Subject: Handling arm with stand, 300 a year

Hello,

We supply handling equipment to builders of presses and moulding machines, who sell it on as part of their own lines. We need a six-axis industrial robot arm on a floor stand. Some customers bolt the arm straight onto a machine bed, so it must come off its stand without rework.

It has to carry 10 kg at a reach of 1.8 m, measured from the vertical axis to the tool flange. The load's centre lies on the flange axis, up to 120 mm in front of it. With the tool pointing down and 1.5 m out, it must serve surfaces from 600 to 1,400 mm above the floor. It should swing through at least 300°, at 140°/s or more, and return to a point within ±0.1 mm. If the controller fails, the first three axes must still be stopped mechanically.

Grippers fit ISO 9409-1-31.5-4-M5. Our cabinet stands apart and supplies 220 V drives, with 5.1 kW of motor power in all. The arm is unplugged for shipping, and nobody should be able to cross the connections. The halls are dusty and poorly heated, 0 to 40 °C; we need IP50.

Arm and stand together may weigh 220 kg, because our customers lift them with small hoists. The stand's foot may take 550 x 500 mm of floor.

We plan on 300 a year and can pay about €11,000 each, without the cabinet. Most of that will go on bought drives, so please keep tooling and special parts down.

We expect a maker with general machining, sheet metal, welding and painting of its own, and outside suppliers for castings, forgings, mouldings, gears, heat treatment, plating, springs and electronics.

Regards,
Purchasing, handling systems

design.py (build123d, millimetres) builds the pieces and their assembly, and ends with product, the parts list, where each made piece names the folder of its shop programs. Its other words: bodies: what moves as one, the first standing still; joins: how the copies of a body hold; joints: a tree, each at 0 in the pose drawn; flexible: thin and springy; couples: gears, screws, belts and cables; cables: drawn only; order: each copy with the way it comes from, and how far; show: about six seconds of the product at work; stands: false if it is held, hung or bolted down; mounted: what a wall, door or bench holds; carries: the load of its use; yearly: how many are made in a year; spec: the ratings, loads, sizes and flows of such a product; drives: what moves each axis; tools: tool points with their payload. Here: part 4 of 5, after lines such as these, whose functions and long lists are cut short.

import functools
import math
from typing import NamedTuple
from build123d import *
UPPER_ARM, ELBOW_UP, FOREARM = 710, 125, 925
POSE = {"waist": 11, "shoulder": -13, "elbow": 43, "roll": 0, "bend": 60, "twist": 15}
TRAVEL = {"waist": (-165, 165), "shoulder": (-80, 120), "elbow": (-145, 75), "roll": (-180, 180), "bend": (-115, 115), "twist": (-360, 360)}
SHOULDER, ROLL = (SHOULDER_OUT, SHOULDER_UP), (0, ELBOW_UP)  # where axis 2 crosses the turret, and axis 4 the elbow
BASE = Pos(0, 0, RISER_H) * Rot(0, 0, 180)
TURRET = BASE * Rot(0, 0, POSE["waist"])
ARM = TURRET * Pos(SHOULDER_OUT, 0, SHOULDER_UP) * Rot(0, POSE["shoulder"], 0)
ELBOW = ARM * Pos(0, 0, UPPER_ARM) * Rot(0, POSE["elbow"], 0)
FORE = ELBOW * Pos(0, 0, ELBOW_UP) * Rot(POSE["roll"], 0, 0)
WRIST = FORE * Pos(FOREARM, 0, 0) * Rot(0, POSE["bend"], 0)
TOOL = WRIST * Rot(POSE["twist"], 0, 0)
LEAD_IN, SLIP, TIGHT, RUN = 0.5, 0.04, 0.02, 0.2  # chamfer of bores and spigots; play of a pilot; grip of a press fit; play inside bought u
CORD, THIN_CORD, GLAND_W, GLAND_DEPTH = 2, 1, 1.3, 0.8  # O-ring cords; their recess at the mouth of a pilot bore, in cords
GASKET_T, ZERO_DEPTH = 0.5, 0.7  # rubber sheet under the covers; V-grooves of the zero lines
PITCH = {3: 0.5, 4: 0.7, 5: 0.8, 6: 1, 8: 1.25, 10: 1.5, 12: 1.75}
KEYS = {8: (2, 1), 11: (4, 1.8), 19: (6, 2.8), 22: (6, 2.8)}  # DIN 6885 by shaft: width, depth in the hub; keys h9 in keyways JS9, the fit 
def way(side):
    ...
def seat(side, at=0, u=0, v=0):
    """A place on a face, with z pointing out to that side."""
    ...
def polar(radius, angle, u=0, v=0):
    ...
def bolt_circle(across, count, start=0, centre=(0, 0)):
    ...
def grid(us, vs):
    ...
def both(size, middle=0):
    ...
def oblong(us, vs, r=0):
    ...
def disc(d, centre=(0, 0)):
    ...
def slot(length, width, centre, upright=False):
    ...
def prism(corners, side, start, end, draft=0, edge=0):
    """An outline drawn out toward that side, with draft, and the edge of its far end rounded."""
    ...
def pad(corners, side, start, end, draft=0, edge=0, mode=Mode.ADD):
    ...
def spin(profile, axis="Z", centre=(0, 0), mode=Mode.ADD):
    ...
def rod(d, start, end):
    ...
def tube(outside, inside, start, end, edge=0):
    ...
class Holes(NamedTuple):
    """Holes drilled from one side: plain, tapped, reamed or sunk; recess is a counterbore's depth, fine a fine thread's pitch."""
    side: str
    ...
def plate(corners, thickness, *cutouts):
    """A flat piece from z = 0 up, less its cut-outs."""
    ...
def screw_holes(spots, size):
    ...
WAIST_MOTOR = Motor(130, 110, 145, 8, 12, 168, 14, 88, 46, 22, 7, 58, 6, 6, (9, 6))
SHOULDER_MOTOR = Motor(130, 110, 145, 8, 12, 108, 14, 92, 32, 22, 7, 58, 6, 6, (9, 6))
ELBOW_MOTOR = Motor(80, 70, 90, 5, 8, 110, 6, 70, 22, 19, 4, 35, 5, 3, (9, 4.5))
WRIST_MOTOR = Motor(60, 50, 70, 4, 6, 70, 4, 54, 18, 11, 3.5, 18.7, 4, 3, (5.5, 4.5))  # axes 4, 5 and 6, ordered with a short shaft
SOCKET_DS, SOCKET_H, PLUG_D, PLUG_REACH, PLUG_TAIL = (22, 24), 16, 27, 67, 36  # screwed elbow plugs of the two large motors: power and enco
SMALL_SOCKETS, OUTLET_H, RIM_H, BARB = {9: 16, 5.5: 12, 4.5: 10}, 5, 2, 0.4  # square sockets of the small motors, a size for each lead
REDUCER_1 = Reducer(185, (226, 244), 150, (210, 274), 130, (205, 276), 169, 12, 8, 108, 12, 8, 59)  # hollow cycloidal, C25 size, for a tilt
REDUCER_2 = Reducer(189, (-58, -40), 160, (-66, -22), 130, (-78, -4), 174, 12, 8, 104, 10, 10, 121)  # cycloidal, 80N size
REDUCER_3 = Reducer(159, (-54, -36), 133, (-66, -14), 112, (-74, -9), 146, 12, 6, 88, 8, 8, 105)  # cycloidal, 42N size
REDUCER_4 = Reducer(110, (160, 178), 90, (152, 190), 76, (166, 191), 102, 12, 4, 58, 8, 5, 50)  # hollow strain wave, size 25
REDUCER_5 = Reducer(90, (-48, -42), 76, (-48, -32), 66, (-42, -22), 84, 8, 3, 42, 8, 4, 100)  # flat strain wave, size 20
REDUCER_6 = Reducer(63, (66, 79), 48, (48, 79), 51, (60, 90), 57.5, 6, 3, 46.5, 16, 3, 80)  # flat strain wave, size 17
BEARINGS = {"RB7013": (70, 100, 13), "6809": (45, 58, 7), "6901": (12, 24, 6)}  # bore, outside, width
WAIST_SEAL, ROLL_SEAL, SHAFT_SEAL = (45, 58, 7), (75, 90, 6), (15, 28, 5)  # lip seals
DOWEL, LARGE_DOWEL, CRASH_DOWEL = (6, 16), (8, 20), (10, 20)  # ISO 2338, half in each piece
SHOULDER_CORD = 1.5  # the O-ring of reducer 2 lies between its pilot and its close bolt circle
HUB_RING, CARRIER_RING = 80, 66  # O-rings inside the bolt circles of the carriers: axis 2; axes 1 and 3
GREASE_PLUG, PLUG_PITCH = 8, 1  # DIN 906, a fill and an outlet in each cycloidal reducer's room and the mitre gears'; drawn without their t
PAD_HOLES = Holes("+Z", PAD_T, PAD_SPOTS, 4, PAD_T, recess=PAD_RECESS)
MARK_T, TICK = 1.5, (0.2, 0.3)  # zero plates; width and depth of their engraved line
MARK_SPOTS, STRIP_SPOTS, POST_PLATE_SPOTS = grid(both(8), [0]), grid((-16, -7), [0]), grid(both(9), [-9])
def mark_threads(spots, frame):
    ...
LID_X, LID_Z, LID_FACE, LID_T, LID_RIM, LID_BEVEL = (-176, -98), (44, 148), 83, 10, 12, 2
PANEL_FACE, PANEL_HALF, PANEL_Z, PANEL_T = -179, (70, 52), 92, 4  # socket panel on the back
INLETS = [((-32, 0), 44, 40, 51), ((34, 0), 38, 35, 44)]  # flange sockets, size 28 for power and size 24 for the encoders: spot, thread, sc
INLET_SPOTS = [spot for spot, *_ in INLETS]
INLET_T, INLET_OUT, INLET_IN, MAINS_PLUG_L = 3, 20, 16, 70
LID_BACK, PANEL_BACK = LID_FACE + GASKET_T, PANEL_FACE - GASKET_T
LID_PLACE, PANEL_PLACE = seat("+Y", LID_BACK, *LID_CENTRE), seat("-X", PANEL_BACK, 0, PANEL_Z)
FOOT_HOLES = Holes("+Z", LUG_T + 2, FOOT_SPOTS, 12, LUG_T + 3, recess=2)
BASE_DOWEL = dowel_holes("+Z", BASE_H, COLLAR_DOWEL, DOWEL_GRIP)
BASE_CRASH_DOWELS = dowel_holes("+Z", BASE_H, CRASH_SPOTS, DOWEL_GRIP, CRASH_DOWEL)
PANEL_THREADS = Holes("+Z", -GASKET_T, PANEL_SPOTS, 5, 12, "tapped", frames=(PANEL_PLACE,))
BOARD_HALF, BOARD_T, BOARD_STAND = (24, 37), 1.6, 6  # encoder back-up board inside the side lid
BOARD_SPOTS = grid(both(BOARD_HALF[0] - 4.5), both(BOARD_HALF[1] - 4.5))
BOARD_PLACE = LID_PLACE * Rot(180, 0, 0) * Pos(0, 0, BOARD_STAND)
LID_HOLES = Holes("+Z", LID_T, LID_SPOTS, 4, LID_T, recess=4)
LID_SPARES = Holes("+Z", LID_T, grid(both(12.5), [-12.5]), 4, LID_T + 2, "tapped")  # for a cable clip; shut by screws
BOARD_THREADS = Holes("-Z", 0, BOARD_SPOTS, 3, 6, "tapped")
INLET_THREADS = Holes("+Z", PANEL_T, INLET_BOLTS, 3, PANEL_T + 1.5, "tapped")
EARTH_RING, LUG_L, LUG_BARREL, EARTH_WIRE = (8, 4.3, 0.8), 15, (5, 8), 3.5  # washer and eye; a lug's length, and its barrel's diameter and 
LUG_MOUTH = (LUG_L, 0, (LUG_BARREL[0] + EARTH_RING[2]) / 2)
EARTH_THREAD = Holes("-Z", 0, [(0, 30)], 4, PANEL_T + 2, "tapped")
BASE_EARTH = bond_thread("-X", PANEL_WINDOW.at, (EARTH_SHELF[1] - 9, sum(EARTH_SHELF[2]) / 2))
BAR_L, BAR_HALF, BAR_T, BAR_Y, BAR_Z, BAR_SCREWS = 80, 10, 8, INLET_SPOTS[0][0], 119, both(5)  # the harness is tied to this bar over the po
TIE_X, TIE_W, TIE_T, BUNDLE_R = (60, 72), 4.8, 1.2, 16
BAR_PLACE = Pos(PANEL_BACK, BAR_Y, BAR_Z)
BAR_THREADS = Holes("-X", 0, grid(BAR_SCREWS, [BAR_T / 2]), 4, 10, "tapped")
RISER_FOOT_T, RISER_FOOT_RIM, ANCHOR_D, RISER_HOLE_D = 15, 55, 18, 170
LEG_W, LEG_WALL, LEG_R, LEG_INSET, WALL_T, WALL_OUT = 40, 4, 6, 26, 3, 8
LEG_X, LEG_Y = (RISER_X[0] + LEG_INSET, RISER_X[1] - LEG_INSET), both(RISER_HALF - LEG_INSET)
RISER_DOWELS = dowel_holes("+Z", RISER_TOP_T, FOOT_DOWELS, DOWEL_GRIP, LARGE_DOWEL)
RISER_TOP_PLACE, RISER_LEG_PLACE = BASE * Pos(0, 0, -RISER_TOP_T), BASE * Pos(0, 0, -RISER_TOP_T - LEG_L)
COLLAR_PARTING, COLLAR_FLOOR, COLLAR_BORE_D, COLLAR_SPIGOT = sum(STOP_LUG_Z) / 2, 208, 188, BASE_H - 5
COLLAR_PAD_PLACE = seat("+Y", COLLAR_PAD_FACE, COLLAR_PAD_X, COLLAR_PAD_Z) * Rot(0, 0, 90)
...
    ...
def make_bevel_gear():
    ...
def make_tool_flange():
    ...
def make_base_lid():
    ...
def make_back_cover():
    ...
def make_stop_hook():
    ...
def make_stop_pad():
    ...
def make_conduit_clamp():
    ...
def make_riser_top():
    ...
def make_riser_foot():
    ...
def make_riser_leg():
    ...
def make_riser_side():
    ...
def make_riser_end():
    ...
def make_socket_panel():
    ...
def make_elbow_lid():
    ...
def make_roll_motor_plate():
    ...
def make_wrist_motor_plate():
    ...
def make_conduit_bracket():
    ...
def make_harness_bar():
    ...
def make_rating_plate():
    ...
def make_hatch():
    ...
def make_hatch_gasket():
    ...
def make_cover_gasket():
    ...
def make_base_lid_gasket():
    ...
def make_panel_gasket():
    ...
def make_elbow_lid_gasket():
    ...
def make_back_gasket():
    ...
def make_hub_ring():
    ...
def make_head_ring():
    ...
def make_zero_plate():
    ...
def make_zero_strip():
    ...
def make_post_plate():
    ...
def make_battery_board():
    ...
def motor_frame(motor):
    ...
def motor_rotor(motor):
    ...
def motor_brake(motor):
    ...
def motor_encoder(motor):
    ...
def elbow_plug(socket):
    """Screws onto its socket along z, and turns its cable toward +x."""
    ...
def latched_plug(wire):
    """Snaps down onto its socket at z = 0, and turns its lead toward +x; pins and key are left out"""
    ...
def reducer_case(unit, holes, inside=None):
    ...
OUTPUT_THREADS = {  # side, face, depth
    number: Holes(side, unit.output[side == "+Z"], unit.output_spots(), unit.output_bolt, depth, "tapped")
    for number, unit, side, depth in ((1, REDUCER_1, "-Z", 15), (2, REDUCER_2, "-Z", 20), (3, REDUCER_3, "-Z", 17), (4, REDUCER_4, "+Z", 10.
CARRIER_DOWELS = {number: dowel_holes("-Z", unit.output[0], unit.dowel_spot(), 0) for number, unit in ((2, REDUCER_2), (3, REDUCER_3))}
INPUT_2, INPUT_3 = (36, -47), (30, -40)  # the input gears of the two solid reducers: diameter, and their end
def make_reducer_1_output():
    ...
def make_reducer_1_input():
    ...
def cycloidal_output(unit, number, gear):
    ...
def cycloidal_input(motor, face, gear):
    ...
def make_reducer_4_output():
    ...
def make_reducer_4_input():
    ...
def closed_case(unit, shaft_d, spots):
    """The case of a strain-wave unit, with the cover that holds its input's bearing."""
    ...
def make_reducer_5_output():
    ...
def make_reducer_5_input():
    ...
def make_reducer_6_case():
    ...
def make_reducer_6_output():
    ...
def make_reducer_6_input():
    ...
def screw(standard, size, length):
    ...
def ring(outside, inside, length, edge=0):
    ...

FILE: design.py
@functools.cache
def bearing(name):
    """Inner ring, and outer ring with the balls or rollers, which are drawn as a ridge in the inner ring's track."""
    bore, outside, width = BEARINGS[name]
    race, track, (near, far), play = bore + 0.32 * (outside - bore), bore + 0.2 * (outside - bore), both(width / 5, width / 2), RUN / 4
    inner = [(bore, 0), (race, 0), (race, near), (track, near), (track, far), (race, far), (race, width), (bore, width)]
    ridge = [(race + 2 * play, far - play), (track + 2 * play, far - play), (track + 2 * play, near + play), (race + 2 * play, near + play)]
    return turned_piece(inner), turned_piece([(race + 2 * play, 0.3), (outside - 4, 0.3), (outside - 4, 0), (outside, 0), (outside, width), (outside - 4, width), (outside - 4, width - 0.3), (race + 2 * play, width - 0.3), *ridge])


def lip_seal(shaft, outside, width):
    return turned_piece([(outside, 0), (outside, width, -0.4), (outside - 3, width), (outside - 3, 1.5), (shaft + 4, 1.5), (shaft + 3, width - 1), (shaft - 0.3, width - 2), (shaft + 1.5, 0)])


@functools.cache
def o_ring(bore, cord):
    with BuildPart() as seal:
        Torus((bore + cord) / 2, cord / 2)
    return seal.part


def make_wave_washer():
    """Stands on z = 0, and is drawn into the cap that presses it."""
    outside, inside, thick = WAVE_WASHER
    rise = WAVE_GAP + WAVE_PRESS - thick
    with BuildPart() as washer:
        with BuildSketch(Plane.XZ):
            with BuildLine():
                for lift in (0, thick):
                    for k in range(-2, 3):
                        ThreePointArc(*((WAVE_PITCH * (k / 2 + n / 4), lift + (rise / 2 if n else rise * (k % 2))) for n in (-1, 0, 1)))
                for x in both(1.25 * WAVE_PITCH):
                    Line((x, rise / 2), (x, rise / 2 + thick))
            make_face()
        extrude(amount=outside, both=True)
        spin(tube(outside, inside, -1, WAVE_GAP + 1), mode=Mode.INTERSECT)
    return washer.part


def sealing_insert(bore, holes, squeeze=INSERT_SQUEEZE):
    """Rubber round each lead, from z = 0 up. It is wrapped on: each hole is slit to the rim, or to a hole nearer the rim."""
    rim, opened = (bore + squeeze) / 2, []
    with BuildPart() as insert:
        plate(disc(2 * rim), INSERT_T, *(disc(d, spot) for d, spot in holes))
        for spot in sorted((Vector(spot) for _, spot in holes), key=lambda spot: -round(spot.length, 3)):
            slit = min((end - spot for end in [*opened, Vector(polar(rim + 0.5, math.degrees(math.atan2(spot.Y, spot.X))))]), key=lambda run: round(run.length, 3))
            add(Plane(spot, slit, (0, 0, 1)).location * prism(oblong((0, slit.length), both(INSERT_SLIT / 2)), "+Z", 0, INSERT_T), mode=Mode.SUBTRACT)
            opened.append(spot)
    return insert.part


def make_port_cap():
    across, head, stem = PORT_CAP
    return turned_piece([(0, head), (across, head, 1), (across, 0), (PORT_D + CAP_SQUEEZE, 0), (PORT_D + CAP_SQUEEZE, -stem, -1), (PORT_D - 6, -stem), (PORT_D - 6, 0), (0, 0)])


@functools.cache
def dowel(d, length):
    return turned_piece([(0, 0), (d, 0, -d / 10), (d, length, -d / 10), (0, length)])


def parallel_key(shaft, length):
    """Lies in its seat, on the shaft's +x side."""
    wide, deep = KEYS[shaft]
    with BuildPart() as feather:
        pad(slot(length, wide, (0, 0), upright=True), "-X", shaft / 2 + deep - RUN, shaft / 2 + deep - RUN - wide)
    return feather.part


def taut_band(near_d, far_d, span, thick, start, wide):
    """A closed band, drawn tight round a circle at the origin and one at x = span."""
    with BuildPart() as loop:
        for over, mode in ((thick, Mode.ADD), (0, Mode.SUBTRACT)):
            small, large = near_d / 2 + over, far_d / 2 + over
            angle = 90 + math.degrees(math.asin((large - small) / span))
            with BuildSketch(Plane.XY.offset(start)):
                with BuildLine():
                    near = ThreePointArc(polar(small, angle), (-small, 0), polar(small, -angle))
                    far = ThreePointArc(polar(large, angle, span), (span + large, 0), polar(large, -angle, span))
                    Line(near @ 0, far @ 0)
                    Line(near @ 1, far @ 1)
                make_face()
            extrude(amount=wide, mode=mode)
    return loop.part


def belt(driver, driven, span):
    """From a pulley at the origin to one at x = span; its teeth are left out"""
    return taut_band(pulley_d(driver), pulley_d(driven), span, BELT_BACK, BELT_AT, BELT_W)


def make_core_plug():
    return turned_piece([(0, -CORE_PLUG_H), (CORE_HOLE_D + 0.1, -CORE_PLUG_H, 1.5), (CORE_HOLE_D + 0.1, 0), (CORE_HOLE_D - 3, 0), (CORE_HOLE_D - 3, 1.5 - CORE_PLUG_H), (0, 1.5 - CORE_PLUG_H)])


def make_cable_tie():
    """Drawn tight round the harness bar and the bundle under it."""
    with BuildPart() as tie:
        for over, mode in ((TIE_T, Mode.ADD), (0, Mode.SUBTRACT)):
            r = BUNDLE_R + over
            right = [(r, -BUNDLE_R - r, r), (r, -BUNDLE_R / 2, 10 + over), (BAR_HALF + over, BAR_T + over)]
            pad(right + [(-y, *rest) for y, *rest in right[::-1]], "+X", *both(TIE_W / 2), mode=mode)
    return tie.part


def make_strap_tie():
    """Drawn tight round the earth strap, which runs along z, and the conduit on its +x side."""
    return taut_band(EARTH_WIRE, CONDUIT_D, Vector(STRAP_LANE).length, TIE_T, -TIE_W / 2, TIE_W)


def make_earth_lug():
    """Its eye lies on z = 0, and its crimped barrel points to +x."""
    (outside, inside, thick), (barrel, length) = EARTH_RING, LUG_BARREL
    with BuildPart() as lug:
        spin(tube(outside, inside, 0, thick))
        pad(oblong((inside / 2 + 0.5, LUG_L - 1), both(barrel / 2 - 0.5)), "+Z", 0, thick)
        spin(rod(barrel, LUG_L - length, LUG_L), "X", LUG_MOUTH[1:])
    return lug.part


def make_standoff():
    """M3 male and female: the stud goes down from z = 0."""
    with BuildPart() as post:
        pad([polar(5.5 / math.sqrt(3), 60 * k) for k in range(6)], "+Z", 0, BOARD_STAND)
        spin([(0, 0), (3, 0), (3, -5, -0.3), (0, -5)])
        spin(rod(3, 1, BOARD_STAND), mode=Mode.SUBTRACT)
    return post.part


def flange_socket(d, pitch, flange):
    with BuildPart() as socket:
        plate(oblong(both(flange / 2), both(flange / 2), 4), INLET_T, *screw_holes(grid(both(pitch / 2), both(pitch / 2)), 3))
        spin([(0, -INLET_IN), (d, -INLET_IN, -1), (d, INLET_OUT), (d - 5, INLET_OUT), (d - 5, 6), (0, 6)])
    return socket.part


def cabinet_plug(d):
    return turned_piece([(d, -12), (d + 6, -12, -1), (d + 6, 10, -1), (d, 10), (d, MAINS_PLUG_L - 24), (d + 2, MAINS_PLUG_L - 24, -1), (d + 2, MAINS_PLUG_L - 12, -2), (0, MAINS_PLUG_L - 12), (0, 0), (d, 0)])


def make_conduit_gland():
    with BuildPart() as gland:
        plate(oblong(both(20.5), both(20.5), 4), 4, *screw_holes(GLAND_SPOTS, 3))
        spin([(0, -GLAND_SPIGOT), (GLAND_THREAD, -GLAND_SPIGOT, -1), (GLAND_THREAD, 12), (39, 14), (39, GLAND_L - 8), (GLAND_NOSE_D, GLAND_L - 8), (GLAND_NOSE_D, GLAND_L, -2), (0, GLAND_L)])
        spin(rod(CONDUIT_D, -GLAND_SPIGOT, GLAND_L), mode=Mode.SUBTRACT)
    return gland.part


# ---------------------------------------------------------------- Where the drives sit
def across(frame, u=0, v=0):
    """Round pieces on an axis that runs along the link's y."""
    return frame * seat("+Y", 0, u, v)


def along(frame, u=0, v=0):
    """Round pieces on an axis that runs along the link's x."""
    return frame * seat("+X", 0, u, v)


def up(z):
    return Pos(0, 0, z)


def turn(angle):
    return Rot(0, 0, angle)


AXIS_2, AXIS_3, AXIS_4, AXIS_5 = across(TURRET, *SHOULDER), across(ELBOW), along(ELBOW, *ROLL), across(FORE, FOREARM)
CENTRE_GEAR_PLACE, BEVEL_6_PLACE = TURRET * turn(MOTOR_1_ANGLE), along(WRIST) * turn(180 / BEVEL_TEETH)
MOTORS = {  # type, and the place of its flange
    1: (WAIST_MOTOR, TURRET * seat("-Z", MOTOR_1_FACE, *MOTOR_1_AT) * turn(-90)),
    2: (SHOULDER_MOTOR, TURRET * seat("-Y", MOTOR_2_FACE, *SHOULDER) * turn(-90)),
    3: (ELBOW_MOTOR, ELBOW * seat("-Y", MOTOR_3_FACE) * turn(90)),
    4: (WRIST_MOTOR, ELBOW * seat("+X", MOTOR_4_FACE, *MOTOR_4_AT) * turn(-90)),
    5: (WRIST_MOTOR, FORE * PLATE_5 * turn(90)),
    6: (WRIST_MOTOR, FORE * PLATE_6 * turn(-90)),
}
FLANGES = {number: place for number, (_, place) in MOTORS.items()}
ROTORS = {**FLANGES, 1: FLANGES[1] * turn(180 / PINION_TEETH - 90 - MOTOR_1_ANGLE), 2: FLANGES[2] * turn(90), 3: FLANGES[3] * turn(-90)}
BEND_PULLEY_PLACES = [FORE * CHEEKS[1] * Pos(FOREARM, 0, 0), WRIST * CHEEKS[0]]  # both on the bend axis: on reducer 5, and on the cross shaft
SMALL_PULLEY_PLACES = [ROTORS[4], ROTORS[5], ROTORS[6]]
PULLEY_WASHER_PLACES = [place * up(PULLEY_FACE[1]) for place in (*SMALL_PULLEY_PLACES, *BEND_PULLEY_PLACES)]
BEVEL_PLACES = [across(WRIST), BEVEL_6_PLACE]
PLUG_TURNS = {1: (40, 40), 2: (220, 220), 3: (180, 90), 4: (180, 90), 5: (0, 90), 6: (180, 90)}
PLUG_PLACES = {  # by motor and lead: power and brake (0), or encoder (1)
    (number, signal): flange * seat("+X", x + (SOCKET_H if number < 3 else OUTLET_H), 0, z) * turn(PLUG_TURNS[number][signal])
    for number, (motor, flange) in MOTORS.items() for signal, (x, z) in enumerate(motor.leads)}
PLUGS = {"Motor plug": grid((1, 2), [0]), "Encoder plug": grid((1, 2), [1]), "Elbow motor plug": [(3, 0)], "Wrist motor plug": grid((4, 5, 6), [0]), "Small encoder plug": grid((3, 4, 5, 6), [1])}
WIRES = {(number, signal): MOTORS[number][0].wires[signal] for number, signal in PLUG_PLACES}
INLET_PLACES = [BASE * PANEL_PLACE * Pos(*spot, PANEL_T) for spot in INLET_SPOTS]
GLAND_PLACES = [ELBOW * GLAND_PLACE, TURRET * BRACKET_PLACE * Pos(*BRACKET_GLAND, BRACKET_T)]
EARTH_PLACES = [frame * holes.seats()[0] for frame, holes in ((BASE * PANEL_PLACE, EARTH_THREAD), (BASE, BASE_EARTH), (TURRET, TURRET_EARTH), (ARM, ARM_EARTH))]
LUG_TURNS = [(90,), (0,), (90, 20), (-90,)]  # the lugs on the studs of panel, base, turret and upper arm
LUG_PLACES = [place * up(level * EARTH_RING[2]) * turn(angle) for place, angles in zip(EARTH_PLACES, LUG_TURNS) for level, angle in enumerate(angles, 1)]
STUD_PLACES = [place * up((len(angles) + 1) * EARTH_RING[2]) for place, angles in zip(EARTH_PLACES, LUG_TURNS)]
PAD_PLACES = [BASE * COLLAR_PAD_PLACE, *(TURRET * place for place in STOP_PLACES), *(ARM * HOOK_PLACE * place for place in HOOK_PAD_PLACES)]
ZERO_PLATE_PLACES = [TURRET * TURRET_MARK_PLACE, FORE * FORK_MARK_PLACE, WRIST * BODY_MARK_PLACE]
ZERO_STRIP_PLACES = [BASE * COLLAR_STRIP_PLACE, WRIST * BODY_STRIP_PLACE]
ELBOW_LID_PLACE, BACK_COVER_PLACE = ELBOW * seat("-Y", BARREL_Y[1] + GASKET_T + ELBOW_LID_T), ELBOW * seat("+X", ELBOW_BACK - GASKET_T - BACK_COVER_T)
ROLL_PLATE_PLACE, COVER_PLACES = ELBOW * seat("+X", MOTOR_4_FACE), [FORE * cheek * up(GASKET_T) for cheek in CHEEKS]
DOWEL_PLACES = [frame * holes.seats(-DOWEL[1] / 2)[0] for frame, holes in (
    (BASE, BASE_DOWEL), (across(ARM), CARRIER_DOWELS[2]), (across(ARM, *HEAD), CARRIER_DOWELS[3]), (along(FORE), ROLL_HUB_DOWEL), (FORE, FORK_DOWEL_HOLE))]
LARGE_DOWEL_PLACES = [frame * place for frame, holes in ((RISER_TOP_PLACE, RISER_DOWELS), (ARM, LAND_DOWELS)) for place in holes.seats(-LARGE_DOWEL[1] / 2)]
CRASH_DOWEL_PLACES = [BASE * place for place in BASE_CRASH_DOWELS.seats(-CRASH_DOWEL[1] / 2)]
DOG_PLACE, PORT_PLACE = TURRET * Pos(*DOG_AT), ELBOW * seat(PORT.side, PORT.at, *PORT_AT)
O_RINGS = {  # bore, cord, and the mouth of its recess
    "Tube O-ring": (CABLE_TUBE_D, CORD, [BASE * seat("-Z", COLLAR_SPIGOT)]),
    "Waist O-ring": (REDUCER_1.pilot_d, CORD, [TURRET * seat("-Z", TURRET_SOLE)]),
    "Motor O-ring": (WAIST_MOTOR.pilot, CORD, [FLANGES[number] * Rot(180, 0, 0) for number in (1, 2)]),
    "Shoulder O-ring": (REDUCER_2.pilot_d, SHOULDER_CORD, [AXIS_2 * seat("-Z", REDUCER_2.flange[1])]),
    "Hub O-ring": (HUB_RING, CORD, [across(ARM) * up(REDUCER_2.output[0])]),
    "Carrier O-ring": (CARRIER_RING, CORD, [across(ARM, *HEAD) * up(REDUCER_3.output[0]), BASE * up(REDUCER_1.output[0])]),
    "Elbow O-ring": (REDUCER_3.pilot_d, CORD, [AXIS_3 * seat("-Z", REDUCER_3.flange[1])]),
    "Elbow motor O-ring": (ELBOW_MOTOR.pilot, THIN_CORD, [FLANGES[3] * Rot(180, 0, 0)]),
    "Trunnion O-ring": (GEAR_CASE_D, THIN_CORD, [across(WRIST) * up(TRUNNION_SEAT)]),
    "Twist O-ring": (REDUCER_6.pilot_d, THIN_CORD, [along(WRIST) * up(BODY_END)]),
}


# ---------------------------------------------------------------- Cable ways, as stations of link, place and heading; the runs inside
def spot_of(frame, at=(0, 0, 0)):
    return list((frame * Pos(*at)).position)


def heading(frame, side):
    return (frame * Pos(way(side) if isinstance(side, str) else Vector(side).normalized())).position - frame.position


def bundle(way_points, side=None):
    """Link and frame of each station: z runs along the way, and x follows it without twisting."""
    start = Plane((0, 0, 0), z_dir=heading(LINKS[way_points[0][0]], way_points[0][2]))
    side, before, found = side or start.x_dir, start.z_dir, []
    for body, at, toward in way_points:
        ahead = heading(LINKS[body], toward)
        side, before = side - (before + ahead) * (side.dot(ahead) / (1 + before.dot(ahead))), ahead
        found.append((body, Plane(spot_of(LINKS[body], at), side, ahead).location))
    return found


def stations(frames, lane=(0, 0)):
    """The points of one cable, which keeps its lane in the bundle."""
    return [[body, spot_of(frame, (*lane, 0)), list(heading(frame, "+Z"))] for body, frame in frames]


LINKS = {"base": BASE, "turret": TURRET, "upper arm": ARM, "elbow": ELBOW, "forearm": FORE}
INLET_BACK, BRACKET_FACE = PANEL_BACK - PANEL_T + INLET_IN, WEB_Y[0] - BRACKET_T
CONDUIT_LANES = {(3, 0): (0, 0), **dict(zip([(3, 1), (4, 0), (4, 1), (5, 0), (5, 1), (6, 0), (6, 1)], bolt_circle(17, 7)))}
WAIST_LANES = {(1, 0): polar(11.5, 25), (1, 1): polar(13, 66), (2, 0): polar(11.5, -25), (2, 1): polar(13, -66), **{k: (u - 4.7, v) for k, (u, v) in CONDUIT_LANES.items()}}
EARTH_LANE, STRAP_LANE = polar(14, -97), polar((CONDUIT_D + EARTH_WIRE) / 2, 90)  # the turret's earth core in the waist; the arm's strap on the outside of the conduit
FORK_LANES = {(5, 1): polar(20, 35), (5, 0): polar(20, 60), (6, 0): polar(20, 90), (6, 1): polar(20, 125)}
SLEEVE_LANES = dict(zip(FORK_LANES, bolt_circle(9, 4, -45)))
# Between the inserts of elbow and fork the wrist leads lie free for over 1 m, greased, in a coil that winds and unwinds round axis 4
ROLL_COIL_R, ROLL_COIL_TURNS, ROLL_COIL_RUN, ROLL_COIL_X = 30, 4, 100, (ROLL_HUB_END + 4, BAY_X[0] - INSERT_T)  # it widens and narrows over the run at each end
# Between the last tie and the waist insert the leads lie free for 1.13 m, greased, in a coil that winds and unwinds round axis 1: 147 degrees a metre at most
COIL_R, COIL_START, COIL_TOP, COIL_LEAD = 76, 225, 100, 72
COIL = [("base", (*polar(COIL_R, COIL_START + angle), COIL_TOP - COIL_LEAD * angle / 360), (*polar(2 * math.pi * COIL_R, COIL_START + angle + 90), -COIL_LEAD)) for angle in range(0, 361, 45)]
OUT_OF_THE_COIL = [("base", (-4, -85, 24), (1, -0.25, -0.1)), ("base", (79, -12, 18), (-0.2, 1, 0)), ("base", (3, 37, 66), (-0.65, -0.35, 1))]
UP_THE_WAIST = [*(("base", (PANEL_BACK + x, BAR_Y, BAR_Z - BUNDLE_R), "+X") for x in (TIE_X[0] - TIE_W, TIE_X[1] + TIE_W)), *COIL, *OUT_OF_THE_COIL, ("base", (0, 0, GUIDE_Z[0] - 4), "+Z"),
                *(("turret", (0, 0, GUIDE_MOUTH[1] + z), "+Z") for z in (0, INSERT_T))]
INTO_THE_CONDUIT = [("turret", (-5, -16, 372), (-0.3, -1, 0.9)), ("turret", (-10, -38, 381), (-0.2, -1, 0)),
                    *(("turret", (BRACKET_GLAND[0], BRACKET_FACE + GLAND_SPIGOT - y, BRACKET_GLAND[1]), "-Y") for y in (0, INSERT_T))]
SHOULDER_LOOP = [("turret", (-37, -250, 400), (-0.1, -1, 0.7)), ("turret", (-29, -296, 470), (0.3, -0.2, 1)), ("upper arm", (-30, -182, 194), (0.7, 0.8, 1))]  # 550 long; the arm draws out 500 of it

ELBOW_LOOP = [("upper arm", (-33, -150, 666), (0, -0.1, 1)), ("elbow", (-16, -179, 71), (0.4, -0.2, 1)), ("elbow", (54, -153, 173), (0.5, 0.6, 1))]
CONDUIT_WAY = [("turret", (BRACKET_GLAND[0], BRACKET_FACE - GLAND_L, BRACKET_GLAND[1]), "-Y"), *SHOULDER_LOOP,
               *[("upper arm", (CLAMP_X, face - CLAMP_ARCH / 2, z + end), "+Z") for z, face in CLAMPS for end in both(CLAMP_W / 2)], *ELBOW_LOOP, ("elbow", (GLAND_AT[0], POCKET_FACE - GLAND_L, GLAND_AT[1]), "+Y")]
INTO_THE_ELBOW = [("elbow", (GLAND_AT[0], POCKET_FACE + GLAND_SPIGOT - y, GLAND_AT[1]), "+Y") for y in (INSERT_T, 0)]
INTO_THE_SLEEVE = {
    (5, 0): [("elbow", (72, -17, 170), (-0.5, 0, -1)), ("elbow", (73, -2, 141), (1, 1, -1))],
    (5, 1): [("elbow", (74, -19, 165), (0, 0.6, -1)), ("elbow", (75, -8, 142), (0.6, 0.6, -1))],
    (6, 0): [("elbow", (54, -18, 150), (-0.1, 0.2, -1)), ("elbow", (65, -11, 128), (1, 0.4, -0.6))],
    (6, 1): [("elbow", (62, -20, 150), (-0.1, 0.5, -1)), ("elbow", (69, -4, 126), (1, 0.3, -0.9))],
}
BATTERY_LOOP = [("base", (-118, 48, 104), (0.3, -0.1, -1)), ("base", (-112, 48, 62), (0, 0, -1)), ("base", (-128, 46, 44), "-X"), ("base", (-146, 38, 66), (-0.1, -0.3, 1))]  # lets the lid come away
LAST_RUNS = {
    (1, 0): [("turret", (-1, 20, 373), (0, 0.7, 1)), ("turret", (-1, 55, 390), (-0.1, 1, 0)), ("turret", (-6, 106, 370), (-0.4, 1, -0.3))],
    (1, 1): [("turret", (-21, 56, 413), (-0.2, 0.6, 1)), ("turret", (-44, 110, 480), (-0.4, 0.7, 1))],
    (2, 0): [("turret", (9, 21, 375), (0.3, 0.9, 1)), ("turret", (21, 59, 386), (0.4, 1, -0.3)), ("turret", (40, 107, 353), (0.8, 1, -0.5))],
    (2, 1): [("turret", (30, 61, 381), (0.3, 1, 0)), ("turret", (46, 136, 366), (0.2, 1, -0.2))],
    (3, 0): [("elbow", (68, -12, 172), (0, 0.3, -1)), ("elbow", (64, 18, 129), (-0.1, 0.7, -1)), ("elbow", (59, 55, 79), (-0.2, 0.9, -1))],
    (3, 1): [("elbow", (55, -24, 171), (-0.2, 0.6, -1)), ("elbow", (43, 11, 131), (-0.3, 0.9, -1)), ("elbow", (25, 63, 75), (-0.3, 1, -0.8)), ("elbow", (9, 110, 54), (-0.3, 1, -0.4))],
    (4, 0): [("elbow", (58, -17, 179), (0, 1, -0.7))],
    (4, 1): [("elbow", (63, -20, 177), (0.2, -0.1, -1)), ("elbow", (60, -4, 152), (-0.4, 1, -0.3))],
    (5, 0): [("forearm", (662, 11, 28), (1, -0.1, 0.8)), ("forearm", (699, 10, 39), (1, -0.3, 0))],
    (5, 1): [("forearm", (661, 17, 26), (0.9, 0, 1)), ("forearm", (696, 16, 36), (1, -0.1, 0)), ("forearm", (741, 8, 36), (1, 0.2, 0))],
    (6, 0): [("forearm", (656, 0, 30), (0.7, 0, 1))],
    (6, 1): [("forearm", (657, -9, 26), (0.8, 0.1, 1)), ("forearm", (672, -11, 34), (1, -0.4, 0.1))],
}


def easing(share):
    return (1 - math.cos(math.pi * min(max(share, 0), 1))) / 2


def roll_coil(outlet, x):
    """Where a lead lies at that x, on its way from its lane in the sleeve round to its lane in the fork."""
    lanes, (near, far) = (SLEEVE_LANES[outlet], FORK_LANES[outlet]), ROLL_COIL_X
    (start, end), (inner, outer) = ((math.degrees(math.atan2(v, u)) + 90) % 360 - 90 for u, v in lanes), (math.hypot(*lane) for lane in lanes)
    radius = inner + (ROLL_COIL_R - inner) * easing((x - near) / ROLL_COIL_RUN) - (ROLL_COIL_R - outer) * easing(1 - (far - x) / ROLL_COIL_RUN)
    return Vector(x, *polar(radius, start + (end - start + 360 * ROLL_COIL_TURNS) * easing((x - near) / (far - near))))


def down_the_forearm(outlet):
    """Through the sleeve of axis 4, coiled along the tube, which takes the twist, and through the fork's insert."""
    (near, far), steps = ROLL_COIL_X, 9 * ROLL_COIL_TURNS
    places = [SLEEVE_END - 4, *(near + (far - near) * k / steps for k in range(steps + 1)), BAY_X[0]]
    return [("forearm", tuple(roll_coil(outlet, x)), tuple(roll_coil(outlet, x + 0.1) - roll_coil(outlet, x - 0.1))) for x in places]


WAIST_RUN = bundle(UP_THE_WAIST[::-1], heading(BASE, "+Y"))[::-1]
ARM_RUN = bundle(UP_THE_WAIST[-1:] + INTO_THE_CONDUIT + CONDUIT_WAY + INTO_THE_ELBOW, heading(BASE, "+Y"))[1:]
STRAP_RUN = ARM_RUN[len(INTO_THE_CONDUIT) + 1:][:len(SHOULDER_LOOP)]  # the upper arm's earth strap follows the conduit's loop, and is tied to it at both ends
STRAP_TIE_PLACES = [place * Plane(STRAP_LANE, -Vector(STRAP_LANE)).location for _, place in (STRAP_RUN[0], STRAP_RUN[-1])]
# Rubber inserts grip the leads on turret, elbow and fork, so that no plug takes a pull or a twist, and shut the ways against dust
WAIST_INSERT_PLACE, GLAND_INSERT_PLACES = WAIST_RUN[-2][1], [ARM_RUN[-2][1], ARM_RUN[len(INTO_THE_CONDUIT) - 2][1]]
FORK_INSERT_PLACE = along(FORE) * up(BAY_X[0] - INSERT_T)

# ---------------------------------------------------------------- Screws: class 12.9, sunk and button heads 10.9, all set with thread locker
YELLOW, ORANGE, BLACK, BRIGHT, DARK = "#f5a800 paint", "#d9683a paint", "black paint", "zinc steel", "blackened steel"


class Screws(NamedTuple):
    standard: str
    size: int
    length: int
    finish: str
    places: list


def screws(frames, holes, length, grip=0, finish=DARK, standard="ISO4762"):
    """Heads bear in those holes, or stand off tapped ones by the grip."""
    frames = frames if isinstance(frames, list) else [frames]
    return Screws(standard, holes.size, length, finish, [frame * place for frame in frames for place in holes.seats(grip - holes.recess)])


def motor_screws(numbers, length, finish=DARK):
    motor = MOTORS[numbers[0]][0]
    return screws([FLANGES[number] for number in numbers], Holes("-Z", -motor.flange, motor.bolts(), motor.screw, 0), length, finish=finish)


def mark_screws(frames, spots):
    return screws(frames, mark_threads(spots, Location()), 6, MARK_T, BRIGHT, "ISO7380")


SCREWS = {
    "Foot screw": screws(BASE, FOOT_HOLES, 40),
    "Base lid screw": screws(BASE * LID_PLACE, LID_HOLES, 16, finish=YELLOW),
    "Board screw": screws(BASE * BOARD_PLACE, Holes("+Z", BOARD_T, BOARD_SPOTS, 3, 0), 5, finish=BRIGHT, standard="ISO7380"),
    "Panel screw": screws(BASE, PANEL_THREADS, 12, GASKET_T + PANEL_T),
    "Socket screw": screws(BASE * PANEL_PLACE, INLET_THREADS, 6, INLET_T),
    "Harness bar screw": screws(BASE * BAR_PLACE, BAR_THREADS, 12, PANEL_T),
    "Earth stud": Screws("ISO4762", EARTH_THREAD.size, 6, BRIGHT, STUD_PLACES[:1]),
    "Casting earth stud": Screws("ISO4762", BASE_EARTH.size, 10, BRIGHT, STUD_PLACES[1:]),
    "Collar screw": screws(BASE, COLLAR_HOLES, 20),
    "Carrier screw": screws(BASE, CARRIER_HOLES, 30),
    "Cable tube screw": screws(BASE, CABLE_TUBE_HOLES, 12),
    "Sleeve screw": screws(TURRET, GUIDE_THREAD, 8),
    "Waist reducer screw": screws(TURRET, REDUCER_1_THREADS, 30, REDUCER_1.grip),
    "Centre gear screw": screws(CENTRE_GEAR_PLACE, GEAR_HOLES, 14),
    "Pinion screw": screws(ROTORS[1], WAIST_MOTOR.end_thread, 16, PINION_OVER + PINION_WASHER_T),
    "Large motor screw": motor_screws((1, 2), 25, BRIGHT),
    "Dog screw": screws(TURRET, DOG_HOLE, 20, finish=YELLOW),
    "Shoulder reducer screw": screws(TURRET, REDUCER_2_THREADS, 30, REDUCER_2.grip),
    "Shoulder input screw": screws(AXIS_2, Holes("-Z", INPUT_2[1], [(0, 0)], SHOULDER_MOTOR.end_screw, 0), 45),
    "Hub screw": screws(ARM, HUB_HOLES._replace(side="-Y", at=HUB_FLOOR), 40, WASHER_RING_T),
    "Head screw": screws(ARM, HEAD_HOLES._replace(side="-Y", at=HEAD_FLOOR), 35, WASHER_RING_T),
    "Grease plug": Screws("DIN906", GREASE_PLUG, GREASE_PLUG, DARK, [
        frame * place for frame, holes in ((TURRET, WAIST_GREASE), (ARM, HUB_GREASE), (ARM, HEAD_GREASE), (TURRET, SHOULDER_OUTLET), (ELBOW, ELBOW_OUTLET), *grid([WRIST], WRIST_GREASE), (BASE, COLLAR_GREASE))
        for place in holes.seats()]),
    "Blanking screw": Screws("ISO7380", 4, 6, YELLOW, [frame * place for frame, holes in ((BASE * LID_PLACE, LID_SPARES), *grid([ARM], SPARE_THREADS)) for place in holes.seats()]),
    "Hook screw": screws(ARM * HOOK_PLACE, HOOK_HOLES, 30, finish=YELLOW),
    "Clamp screw": screws([ARM * place for place in CLAMP_PLACES], CLAMP_HOLES, 16),
    "Pad screw": screws(PAD_PLACES, PAD_HOLES, 10, standard="ISO7380"),
    "Elbow reducer screw": screws(ELBOW, REDUCER_3_THREADS, 30, REDUCER_3.grip),
    "Elbow input screw": screws(AXIS_3, Holes("-Z", INPUT_3[1], [(0, 0)], ELBOW_MOTOR.end_screw, 0), 35),
    "Elbow motor screw": motor_screws((3,), 16),
    "Elbow lid screw": screws(ELBOW_LID_PLACE, ELBOW_LID_HOLES, 12, finish=YELLOW, standard="ISO10642"),
    "Back cover screw": screws(BACK_COVER_PLACE, BACK_COVER_HOLES, 12, finish=YELLOW),
    "Gland screw": screws(GLAND_PLACES, Holes("+Z", 4, GLAND_SPOTS, 3, 0), 10),
    "Bracket screw": screws(TURRET, BRACKET_THREADS, 16, BRACKET_T),
    "Small motor screw": motor_screws((4, 5, 6), 10),
    "Roll plate screw": screws(ELBOW, LEDGE_THREADS, 12, MOTOR_PLATE_T),
    "Pulley screw": screws(PULLEY_WASHER_PLACES, PULLEY_WASHER_HOLE, 10, standard="ISO10642"),
    "Roll pulley screw": screws(AXIS_4, ROLL_PULLEY_HOLES, 35),
    "Roll reducer screw": screws(ELBOW, REDUCER_4_THREADS, 25, REDUCER_4.grip),
    "Roll ring screw": screws(AXIS_4, ROLL_CAP_HOLES, 30, finish=YELLOW),
    "Roll hub screw": screws(along(FORE), ROLL_HUB_HOLES, 45),
    "Tube screw": screws(FORE, TUBE_ROOT_HOLES, 25, finish=YELLOW, standard="ISO10642"),
    "Fork screw": screws(FORE, FORK_THREADS, 25, TUBE_FOOT_T, YELLOW),
    "Motor plate screw": screws([FORE * PLATE_5, FORE * PLATE_6], Holes("+Z", MOTOR_PLATE_T, WRIST_PLATE_SPOTS, 4, 0), 12),
    "Bend reducer screw": screws(FORE, REDUCER_5_THREADS, 14, REDUCER_5.grip),
    "Bearing cap screw": screws(AXIS_5, CAP_HOLES, 12),
    "Cover screw": screws(COVER_PLACES, COVER_HOLES, 12, finish=YELLOW),
    "Hatch screw": screws(FORE, HATCH_THREADS, 10, GASKET_T + HATCH_T, YELLOW),
    "Wrist body screw": screws(WRIST, BODY_HOLES, 12, standard="ISO10642"),
    "Trunnion screw": screws(across(WRIST), TRUNNION_HOLES, 10),
    "Bevel screw": screws(BEVEL_PLACES, BEVEL_THREAD._replace(at=BEVEL_Z[0]), 8, BEVEL_WASHER[2], standard="ISO7380"),
    "Twist reducer screw": screws(WRIST, REDUCER_6_THREADS, 20, REDUCER_6.grip, BRIGHT),
    "Flange screw": screws(along(TOOL), FLANGE_HOLES, 16, finish=BRIGHT),
    "Tool screw": screws(along(TOOL), TOOL_THREADS._replace(spots=TOOL_THREADS.spots[::2]), 20, TOOL_GRIP, BRIGHT),
    "Zero plate screw": mark_screws(ZERO_PLATE_PLACES, MARK_SPOTS),
    "Zero strip screw": mark_screws(ZERO_STRIP_PLACES, STRIP_SPOTS),
    "Post plate screw": mark_screws(ARM * POST_PLATE_PLACE, POST_PLATE_SPOTS),
}


def fitted(name):
    """The screws, O-rings or plugs of that name, each in its place."""
    if name in O_RINGS:
        bore, cord, places = O_RINGS[name]
        return [place * up(-GLAND_DEPTH * cord / 2) * o_ring(bore, cord) for place in places]
    if name in PLUGS:
        number, signal = PLUGS[name][0]
        plug = elbow_plug(SOCKET_DS[signal]) if number < 3 else latched_plug(WIRES[number, signal])
        return [PLUG_PLACES[outlet] * plug for outlet in PLUGS[name]]
    return [place * screw(*SCREWS[name][:3]) for place in SCREWS[name].places]


if __name__ == "__main__":
    leg, riser_side, riser_end, stop_pad, clamp = make_riser_leg(), make_riser_side(), make_riser_end(), make_stop_pad(), make_conduit_clamp()
    zero_mark, zero_strip, side_cover, cover_gasket = make_zero_plate(), make_zero_strip(), make_side_cover(), make_cover_gasket()
    small_pulley, bend_pulley, pulley_washer, bevel, motor_plate = make_small_pulley(), make_bend_pulley(), make_pulley_washer(), make_bevel_gear(), make_wrist_motor_plate()
    standoff, earth_lug, strap_tie, core_plug, bevel_key = make_standoff(), make_earth_lug(), make_strap_tie(), make_core_plug(), parallel_key(BEVEL_BORE, BEVEL_KEY[1])
    gland, cable_tie, gland_insert = make_conduit_gland(), make_cable_tie(), sealing_insert(CONDUIT_D, [(WIRES[k], lane) for k, lane in CONDUIT_LANES.items()], GLAND_SQUEEZE)
    small_frame, small_rotor, small_brake, small_encoder = (part(WRIST_MOTOR) for part in (motor_frame, motor_rotor, motor_brake, motor_encoder))
    assembly = Compound(children=[
        RISER_LEG_PLACE * up(-RISER_FOOT_T) * make_riser_foot(),  # Riser foot-1
        *[RISER_LEG_PLACE * Pos(*spot) * leg for spot in grid(LEG_X, LEG_Y)],  # Riser leg
        *[RISER_LEG_PLACE * seat("-Y", y) * riser_side for y in (LEG_Y[0] - WALL_OUT + WALL_T, LEG_Y[1] + WALL_OUT)],  # Riser side
        *[RISER_LEG_PLACE * seat("+X", x) * riser_end for x in (LEG_X[0] - WALL_OUT, LEG_X[1] + WALL_OUT - WALL_T)],  # Riser end
        RISER_TOP_PLACE * make_riser_top(),  # Riser top-1

        BASE * make_base(),  # Base-1
        BASE * make_collar(),  # Collar-1
        BASE * make_cable_tube(),  # Cable tube-1
        BASE * LID_PLACE * up(-GASKET_T) * make_base_lid_gasket(),  # Base lid gasket-1
        BASE * LID_PLACE * make_base_lid(),  # Base lid-1
        BASE * LID_PLACE * up(LID_T) * make_rating_plate(),  # Rating plate-1
        *[BASE * LID_PLACE * place * standoff for place in BOARD_THREADS.seats()],  # Standoff
        BASE * BOARD_PLACE * make_battery_board(),  # Battery board-1
        BASE * PANEL_PLACE * up(-GASKET_T) * make_panel_gasket(),  # Panel gasket-1
        BASE * PANEL_PLACE * make_socket_panel(),  # Socket panel-1
        *[place * ring(*EARTH_RING) for place in EARTH_PLACES],  # Earth lock washer
        *[place * earth_lug for place in LUG_PLACES],  # Earth lug
        BASE * BAR_PLACE * make_harness_bar(),  # Harness bar-1
        *[BASE * BAR_PLACE * Pos(x, 0, 0) * cable_tie for x in TIE_X],  # Cable tie
        INLET_PLACES[0] * flange_socket(*INLETS[0][1:]),  # Flange socket-1
        INLET_PLACES[1] * flange_socket(*INLETS[1][1:]),  # Encoder socket-1
        INLET_PLACES[0] * up(INLET_OUT) * cabinet_plug(INLETS[0][1]),  # Cabinet plug-1
        INLET_PLACES[1] * up(INLET_OUT) * cabinet_plug(INLETS[1][1]),  # Encoder cabinet plug-1

        TURRET * make_turret(),  # Turret-1
        TURRET * reducer_case(REDUCER_1, REDUCER_1.case_spots()),  # Waist reducer case-1
        BASE * make_reducer_1_output(),  # Waist reducer carrier-1
        CENTRE_GEAR_PLACE * make_reducer_1_input(),  # Waist reducer input-1
        CENTRE_GEAR_PLACE * make_centre_gear(),  # Centre gear-1
        TURRET * make_waist_sleeve(),  # Waist sleeve-1
        WAIST_INSERT_PLACE * sealing_insert(GUIDE_MOUTH[0], [(EARTH_WIRE, EARTH_LANE), *((WIRES[k], lane) for k, lane in WAIST_LANES.items())]),  # Waist insert-1
        TURRET * seat("-Z", SEAL_FLOOR) * lip_seal(*WAIST_SEAL),  # Waist seal-1
        FLANGES[1] * motor_frame(WAIST_MOTOR),  # Waist motor-1
        ROTORS[1] * motor_rotor(WAIST_MOTOR),  # Waist rotor-1
        FLANGES[1] * motor_brake(WAIST_MOTOR),  # Waist brake-1
        FLANGES[1] * motor_encoder(WAIST_MOTOR),  # Waist encoder-1
        ROTORS[1] * make_pinion(),  # Pinion-1
        ROTORS[1] * up(PINION_FACE[1]) * make_pinion_washer(),  # Pinion washer-1
        DOG_PLACE * make_stop_dog(),  # Stop dog-1
        DOG_PLACE * make_dog_buffer(),  # Dog buffer-1
        TURRET * BRACKET_PLACE * make_conduit_bracket(),  # Conduit bracket-1

        AXIS_2 * reducer_case(REDUCER_2, REDUCER_2.case_spots()),  # Shoulder reducer case-1
        across(ARM) * cycloidal_output(REDUCER_2, 2, INPUT_2),  # Shoulder reducer carrier-1
        AXIS_2 * cycloidal_input(SHOULDER_MOTOR, MOTOR_2_FACE, INPUT_2),  # Shoulder reducer input-1

        FLANGES[2] * motor_frame(SHOULDER_MOTOR),  # Shoulder motor-1
        ROTORS[2] * motor_rotor(SHOULDER_MOTOR),  # Shoulder rotor-1
        FLANGES[2] * motor_brake(SHOULDER_MOTOR),  # Shoulder brake-1
        FLANGES[2] * motor_encoder(SHOULDER_MOTOR),  # Shoulder encoder-1
        ARM * make_upper_arm(),  # Upper arm-1
        ARM * seat("-Y", HUB_FLOOR) * make_hub_ring(),  # Hub ring-1
        ARM * seat("-Y", HEAD_FLOOR, *HEAD) * make_head_ring(),  # Head ring-1
        *[ARM * seat("-Y", face + CORE_PLUG_SUNK, 0, z) * core_plug for z, face in CORE_HOLES],  # Core plug
        *[ARM * place * clamp for place in CLAMP_PLACES],  # Conduit clamp
        ARM * HOOK_PLACE * make_stop_hook(),  # Stop hook-1
        ARM * POST_PLATE_PLACE * make_post_plate(),  # Post plate-1

        ELBOW * make_elbow(),  # Elbow housing-1
        AXIS_3 * reducer_case(REDUCER_3, REDUCER_3.case_spots()),  # Elbow reducer case-1
        across(ARM, *HEAD) * cycloidal_output(REDUCER_3, 3, INPUT_3),  # Elbow reducer carrier-1
        AXIS_3 * cycloidal_input(ELBOW_MOTOR, MOTOR_3_FACE, INPUT_3),  # Elbow reducer input-1
        FLANGES[3] * motor_frame(ELBOW_MOTOR),  # Elbow motor-1
        ROTORS[3] * motor_rotor(ELBOW_MOTOR),  # Elbow rotor-1
        FLANGES[3] * motor_brake(ELBOW_MOTOR),  # Elbow brake-1
        FLANGES[3] * motor_encoder(ELBOW_MOTOR),  # Elbow encoder-1
        ELBOW_LID_PLACE * make_elbow_lid(),  # Elbow lid-1
        ELBOW_LID_PLACE * up(ELBOW_LID_T) * make_elbow_lid_gasket(),  # Elbow lid gasket-1
        BACK_COVER_PLACE * make_back_cover(),  # Back cover-1
        BACK_COVER_PLACE * up(BACK_COVER_T) * make_back_gasket(),  # Back gasket-1
        PORT_PLACE * make_port_cap(),  # Port cap-1
        *[place * gland for place in GLAND_PLACES],  # Conduit gland
        *[place * gland_insert for place in GLAND_INSERT_PLACES],  # Gland insert
        GLAND_PLACES[0] * up(GLAND_L - TIE_W - 2.5) * ring(GLAND_NOSE_D + 2 * TIE_T, GLAND_NOSE_D, TIE_W),  # Conduit tie-1
        *[place * strap_tie for place in STRAP_TIE_PLACES],  # Strap tie

        *[FLANGES[number] * small_frame for number in (4, 5, 6)],  # Wrist motor
        *[ROTORS[number] * small_rotor for number in (4, 5, 6)],  # Wrist rotor
        *[FLANGES[number] * small_brake for number in (4, 5, 6)],  # Wrist brake
        *[FLANGES[number] * small_encoder for number in (4, 5, 6)],  # Wrist encoder
        *[place * small_pulley for place in SMALL_PULLEY_PLACES],  # Small pulley
        *[place * pulley_washer for place in PULLEY_WASHER_PLACES],  # Pulley washer
        ROLL_PLATE_PLACE * make_roll_motor_plate(),  # Roll motor plate-1
        FLANGES[4] * turn(MOTOR_4_ANGLE - 90) * belt(SMALL_TEETH, ROLL_TEETH, belt_centres(ROLL_BELT, ROLL_TEETH)),  # Roll belt-1
        AXIS_4 * make_roll_pulley(),  # Roll pulley-1
        AXIS_4 * reducer_case(REDUCER_4, REDUCER_4.case_spots()),  # Roll reducer case-1
        along(FORE) * make_reducer_4_output(),  # Roll reducer output-1
        AXIS_4 * make_reducer_4_input(),  # Roll wave generator-1
        AXIS_4 * make_roll_ring(),  # Roll ring-1
        along(FORE) * up(ROLL_BEARING_AT) * bearing("RB7013")[0],  # Roll bearing inner-1
        AXIS_4 * up(ROLL_BEARING_AT) * bearing("RB7013")[1],  # Roll bearing outer-1
        AXIS_4 * make_roll_cap(),  # Roll cap-1
        AXIS_4 * up(ROLL_SEAL_AT) * lip_seal(*ROLL_SEAL),  # Roll seal-1
        along(FORE) * make_roll_spacer(),  # Roll spacer-1
        along(FORE) * make_roll_hub(),  # Roll hub-1
        along(FORE) * make_cable_sleeve(),  # Cable sleeve-1
        FORE * make_forearm_tube(),  # Forearm tube-1

        FORE * make_fork(),  # Fork-1
        FORK_INSERT_PLACE * sealing_insert(FORK_PILOT_D, [(WIRES[k], lane) for k, lane in FORK_LANES.items()]),  # Fork insert-1
        *[FORE * place * motor_plate for place in (PLATE_5, PLATE_6)],  # Wrist motor plate
        FORE * PLATE_5 * belt(SMALL_TEETH, BEND_TEETH, FOREARM - MOTOR_5_X),  # Bend belt-1
        FORE * PLATE_6 * belt(SMALL_TEETH, BEND_TEETH, FOREARM - MOTOR_6_X),  # Twist belt-1
        *[place * bend_pulley for place in BEND_PULLEY_PLACES],  # Bend pulley
        AXIS_5 * closed_case(REDUCER_5, 16, REDUCER_5.case_spots()),  # Bend reducer case-1
        across(WRIST) * make_reducer_5_output(),  # Bend reducer output-1
        AXIS_5 * make_reducer_5_input(),  # Bend wave generator-1
        AXIS_5 * make_bearing_cap(),  # Bearing cap-1
        across(WRIST) * up(SUPPORT_AT) * bearing("6809")[0],  # Support bearing inner-1
        AXIS_5 * up(SUPPORT_AT) * bearing("6809")[1],  # Support bearing outer-1
        AXIS_5 * up(SUPPORT_END) * make_wave_washer(),  # Wave washer-1
        *[FORE * cheek * cover_gasket for cheek in CHEEKS],  # Cover gasket
        *[place * side_cover for place in COVER_PLACES],  # Side cover
        FORE * up(HATCH_FACE) * make_hatch_gasket(),  # Hatch gasket-1
        FORE * up(HATCH_FACE + GASKET_T) * make_hatch(),  # Hatch-1

        WRIST * make_wrist_body(),  # Wrist body-1
        across(WRIST) * make_trunnion(),  # Trunnion-1
        across(WRIST) * seat("-Z", SHAFT_SEAL_FLOOR) * lip_seal(*SHAFT_SEAL),  # Shaft seal-1
        across(WRIST) * make_cross_shaft(),  # Cross shaft-1
        *[across(WRIST) * up(z) * bearing("6901")[0] for z in SHAFT_BEARINGS],  # Shaft bearing inner
        *[across(WRIST) * up(z) * bearing("6901")[1] for z in SHAFT_BEARINGS],  # Shaft bearing outer
        across(WRIST) * make_bearing_spacer(),  # Bearing spacer-1
        across(WRIST) * up(TRUNNION_END) * ring(18, 12.05, SHIM_T),  # Shim ring-1
        *[place * up(BEVEL_KEY[0]) * bevel_key for place in BEVEL_PLACES],  # Bevel key
        *[place * up(BEVEL_Z[1]) * ring(*BEVEL_SHIM) for place in BEVEL_PLACES],  # Bevel shim
        across(WRIST) * up(PULLEY_KEY[0]) * parallel_key(WRIST_MOTOR.shaft, PULLEY_KEY[1]),  # Pulley key-1
        *[place * bevel for place in BEVEL_PLACES],  # Bevel gear
        *[place * up(BEVEL_Z[0] - BEVEL_WASHER[2]) * ring(*BEVEL_WASHER) for place in BEVEL_PLACES],  # Bevel washer
        along(WRIST) * make_reducer_6_case(),  # Twist reducer case-1
        along(TOOL) * make_reducer_6_output(),  # Twist reducer output-1
        BEVEL_6_PLACE * make_reducer_6_input(),  # Twist wave generator-1
        along(TOOL) * make_tool_flange(),  # Tool flange-1

        *[place * stop_pad for place in PAD_PLACES],  # Stop pad
        *[place * zero_mark for place in ZERO_PLATE_PLACES],  # Zero plate
        *[place * zero_strip for place in ZERO_STRIP_PLACES],  # Zero strip
        *[place * dowel(*DOWEL) for place in DOWEL_PLACES],  # Dowel
        *[place * dowel(*LARGE_DOWEL) for place in LARGE_DOWEL_PLACES],  # Large dowel
        *[place * dowel(*CRASH_DOWEL) for place in CRASH_DOWEL_PLACES],  # Crash dowel
        *fitted("Motor plug"),  # Motor plug
        *fitted("Encoder plug"),  # Encoder plug
        *fitted("Elbow motor plug"),  # Elbow motor plug
        *fitted("Wrist motor plug"),  # Wrist motor plug
        *fitted("Small encoder plug"),  # Small encoder plug
        *fitted("Tube O-ring"),  # Tube O-ring
        *fitted("Waist O-ring"),  # Waist O-ring
        *fitted("Motor O-ring"),  # Motor O-ring
        *fitted("Shoulder O-ring"),  # Shoulder O-ring
        *fitted("Hub O-ring"),  # Hub O-ring
        *fitted("Carrier O-ring"),  # Carrier O-ring
        *fitted("Elbow O-ring"),  # Elbow O-ring
        *fitted("Elbow motor O-ring"),  # Elbow motor O-ring
        *fitted("Trunnion O-ring"),  # Trunnion O-ring
        *fitted("Twist O-ring"),  # Twist O-ring
        *fitted("Foot screw"),  # Foot screw
        *fitted("Base lid screw"),  # Base lid screw
        *fitted("Board screw"),  # Board screw
        *fitted("Panel screw"),  # Panel screw
        *fitted("Socket screw"),  # Socket screw
        *fitted("Harness bar screw"),  # Harness bar screw
        *fitted("Earth stud"),  # Earth stud
        *fitted("Casting earth stud"),  # Casting earth stud
        *fitted("Collar screw"),  # Collar screw
        *fitted("Carrier screw"),  # Carrier screw
        *fitted("Cable tube screw"),  # Cable tube screw
        *fitted("Sleeve screw"),  # Sleeve screw
        *fitted("Waist reducer screw"),  # Waist reducer screw
        *fitted("Centre gear screw"),  # Centre gear screw
        *fitted("Pinion screw"),  # Pinion screw
        *fitted("Large motor screw"),  # Large motor screw
        *fitted("Dog screw"),  # Dog screw
        *fitted("Shoulder reducer screw"),  # Shoulder reducer screw
        *fitted("Shoulder input screw"),  # Shoulder input screw
        *fitted("Hub screw"),  # Hub screw
        *fitted("Head screw"),  # Head screw
        *fitted("Grease plug"),  # Grease plug
        *fitted("Blanking screw"),  # Blanking screw
        *fitted("Hook screw"),  # Hook screw
        *fitted("Clamp screw"),  # Clamp screw
        *fitted("Pad screw"),  # Pad screw
        *fitted("Elbow reducer screw"),  # Elbow reducer screw
        *fitted("Elbow input screw"),  # Elbow input screw
        *fitted("Elbow motor screw"),  # Elbow motor screw
        *fitted("Elbow lid screw"),  # Elbow lid screw
        *fitted("Back cover screw"),  # Back cover screw
        *fitted("Gland screw"),  # Gland screw
        *fitted("Bracket screw"),  # Bracket screw
        *fitted("Small motor screw"),  # Small motor screw
        *fitted("Roll plate screw"),  # Roll plate screw
        *fitted("Pulley screw"),  # Pulley screw
        *fitted("Roll pulley screw"),  # Roll pulley screw
        *fitted("Roll reducer screw"),  # Roll reducer screw
        *fitted("Roll ring screw"),  # Roll ring screw
        *fitted("Roll hub screw"),  # Roll hub screw
        *fitted("Tube screw"),  # Tube screw
        *fitted("Fork screw"),  # Fork screw
        *fitted("Motor plate screw"),  # Motor plate screw
        *fitted("Bend reducer screw"),  # Bend reducer screw
        *fitted("Bearing cap screw"),  # Bearing cap screw
        *fitted("Cover screw"),  # Cover screw
        *fitted("Hatch screw"),  # Hatch screw
        *fitted("Wrist body screw"),  # Wrist body screw
        *fitted("Trunnion screw"),  # Trunnion screw
        *fitted("Bevel screw"),  # Bevel screw
        *fitted("Twist reducer screw"),  # Twist reducer screw
        *fitted("Flange screw"),  # Flange screw
        *fitted("Tool screw"),  # Tool screw
        *fitted("Zero plate screw"),  # Zero plate screw
        *fitted("Zero strip screw"),  # Zero strip screw
        *fitted("Post plate screw"),  # Post plate screw
    ])


# ---------------------------------------------------------------- The product
def copies(name, *numbers):
    return [f"{name}-{k}" for k in numbers or range(1, len(SCREWS[name].places) + 1)]


def first(*names):
    return [f"{name}-1" for name in names]


def every(*names):
    return [copy for name in names for copy in copies(name)]


def made(name, material, finish):
    return {name: {"folder": name.lower().replace(" ", "_"), "material": material, "finish": finish}}


def bought(name, what, finish, material, grams, *threads):
    return {name: {"bought": what, "finish": finish, "material": material, "grams": grams, **({"threads": list(threads)} if threads else {})}}


def thread(place, d, pitch, length, male=False):
    return {"male": male, "d": d, "pitch": pitch, "from": spot_of(place), "to": spot_of(place, (0, 0, -length))}


def tapped(holes):
    return [thread(place, holes.size, PITCH[holes.size], holes.depth) for place in holes.seats()]


def servo(name, what, motor, grams):
    sockets = [[thread(seat("+X", x + SOCKET_H, 0, z), d, 1, 11, True)] * (motor.frame == WAIST_MOTOR.frame) for d, (x, z) in zip(SOCKET_DS, motor.leads)]
    return {**bought(f"{name} motor", what, BLACK, "steel", grams[0], *sockets[0]), **bought(f"{name} rotor", what, "steel", "steel", grams[1], *tapped(motor.end_thread)),
            **bought(f"{name} brake", what, BLACK, "steel", grams[2]), **bought(f"{name} encoder", what, BLACK, "aluminium", grams[3], *sockets[1])}


def gearbox(names, what, grams, number, *input_threads):
    return {**bought(names[0], what, DARK, "steel", grams[0]), **bought(names[1], what, DARK, "steel", grams[1], *tapped(OUTPUT_THREADS[number])), **bought(names[2], what, "steel", "steel", grams[2], *input_threads)}


GEARBOXES = {  # case, output, input
    number: (f"{axis} reducer case", f"{axis} reducer carrier", f"{axis} reducer input") if number < 4 else (f"{axis} reducer case", f"{axis} reducer output", f"{axis} wave generator")
    for number, axis in enumerate(("Waist", "Shoulder", "Elbow", "Roll", "Bend", "Twist"), 1)}
SERVOS = {  # frame, brake, encoder, rotor
    number: [f"{name} {part}-{copy}" for part in ("motor", "brake", "encoder", "rotor")]
    for number, (name, copy) in enumerate((("Waist", 1), ("Shoulder", 1), ("Elbow", 1), ("Wrist", 1), ("Wrist", 2), ("Wrist", 3)), 1)}


def hinge(name, on, moves, frame):
    travel = {"range": [end - POSE[name] for end in TRAVEL[name]]} if name in POSE else {}
    return {"name": name, "type": "hinge", "on": on, "moves": moves, "at": spot_of(frame), "axis": list(heading(frame, "+Z")), **travel}


def reduction(follows, drive, number, ratio):
    return {"follows": follows, "drive": drive, "ratio": ratio, "between": first(GEARBOXES[number][2], GEARBOXES[number][1]), "unit": True}


def drive(joint, number, rated, peak, speed, **more):
    return {"joint": joint, "by": [SERVOS[number][0], SERVOS[number][3]], "rated": rated, "peak": peak, "speed": speed, "brake": True, **more}


def put(names, frame=None, side="+Z", travel=30):
    return {"put": names if isinstance(names, list) else [names], **({"from": list(heading(frame, side)), "travel": travel} if frame else {})}


def drive_in(name, *numbers):
    kind = SCREWS[name]
    return put(copies(name, *numbers), kind.places[(numbers or [1])[0] - 1], travel=kind.length + kind.size)


def drive_round(name):
    """Screws beside the forearm tube, which come in from the side."""
    kind, axis = SCREWS[name], Axis(FORE.position, heading(FORE, "+X"))
    outward = [place.position - axis.position - axis.direction * (place.position - axis.position).dot(axis.direction) for place in kind.places]
    return [{"put": [copy], "path": [list(heading(place, "+Z") * (kind.length + kind.size)), list(out)]} for copy, place, out in zip(copies(name), kind.places, outward)]


def lay_ring(name, number=1):
    return put(f"{name}-{number}", O_RINGS[name][2][number - 1], travel=10)


def aside(name, steps, frame, side, travel):
    return [{"group": name, "steps": steps}, put("@" + name, frame, side, travel)]


def two_screws(name, screw_name, number, place):
    return [put(f"{name}-{number}", place, travel=15), drive_in(screw_name, 2 * number - 1, 2 * number)]


def fit_pad(number):
    return two_screws("Stop pad", "Pad screw", number, PAD_PLACES[number - 1])
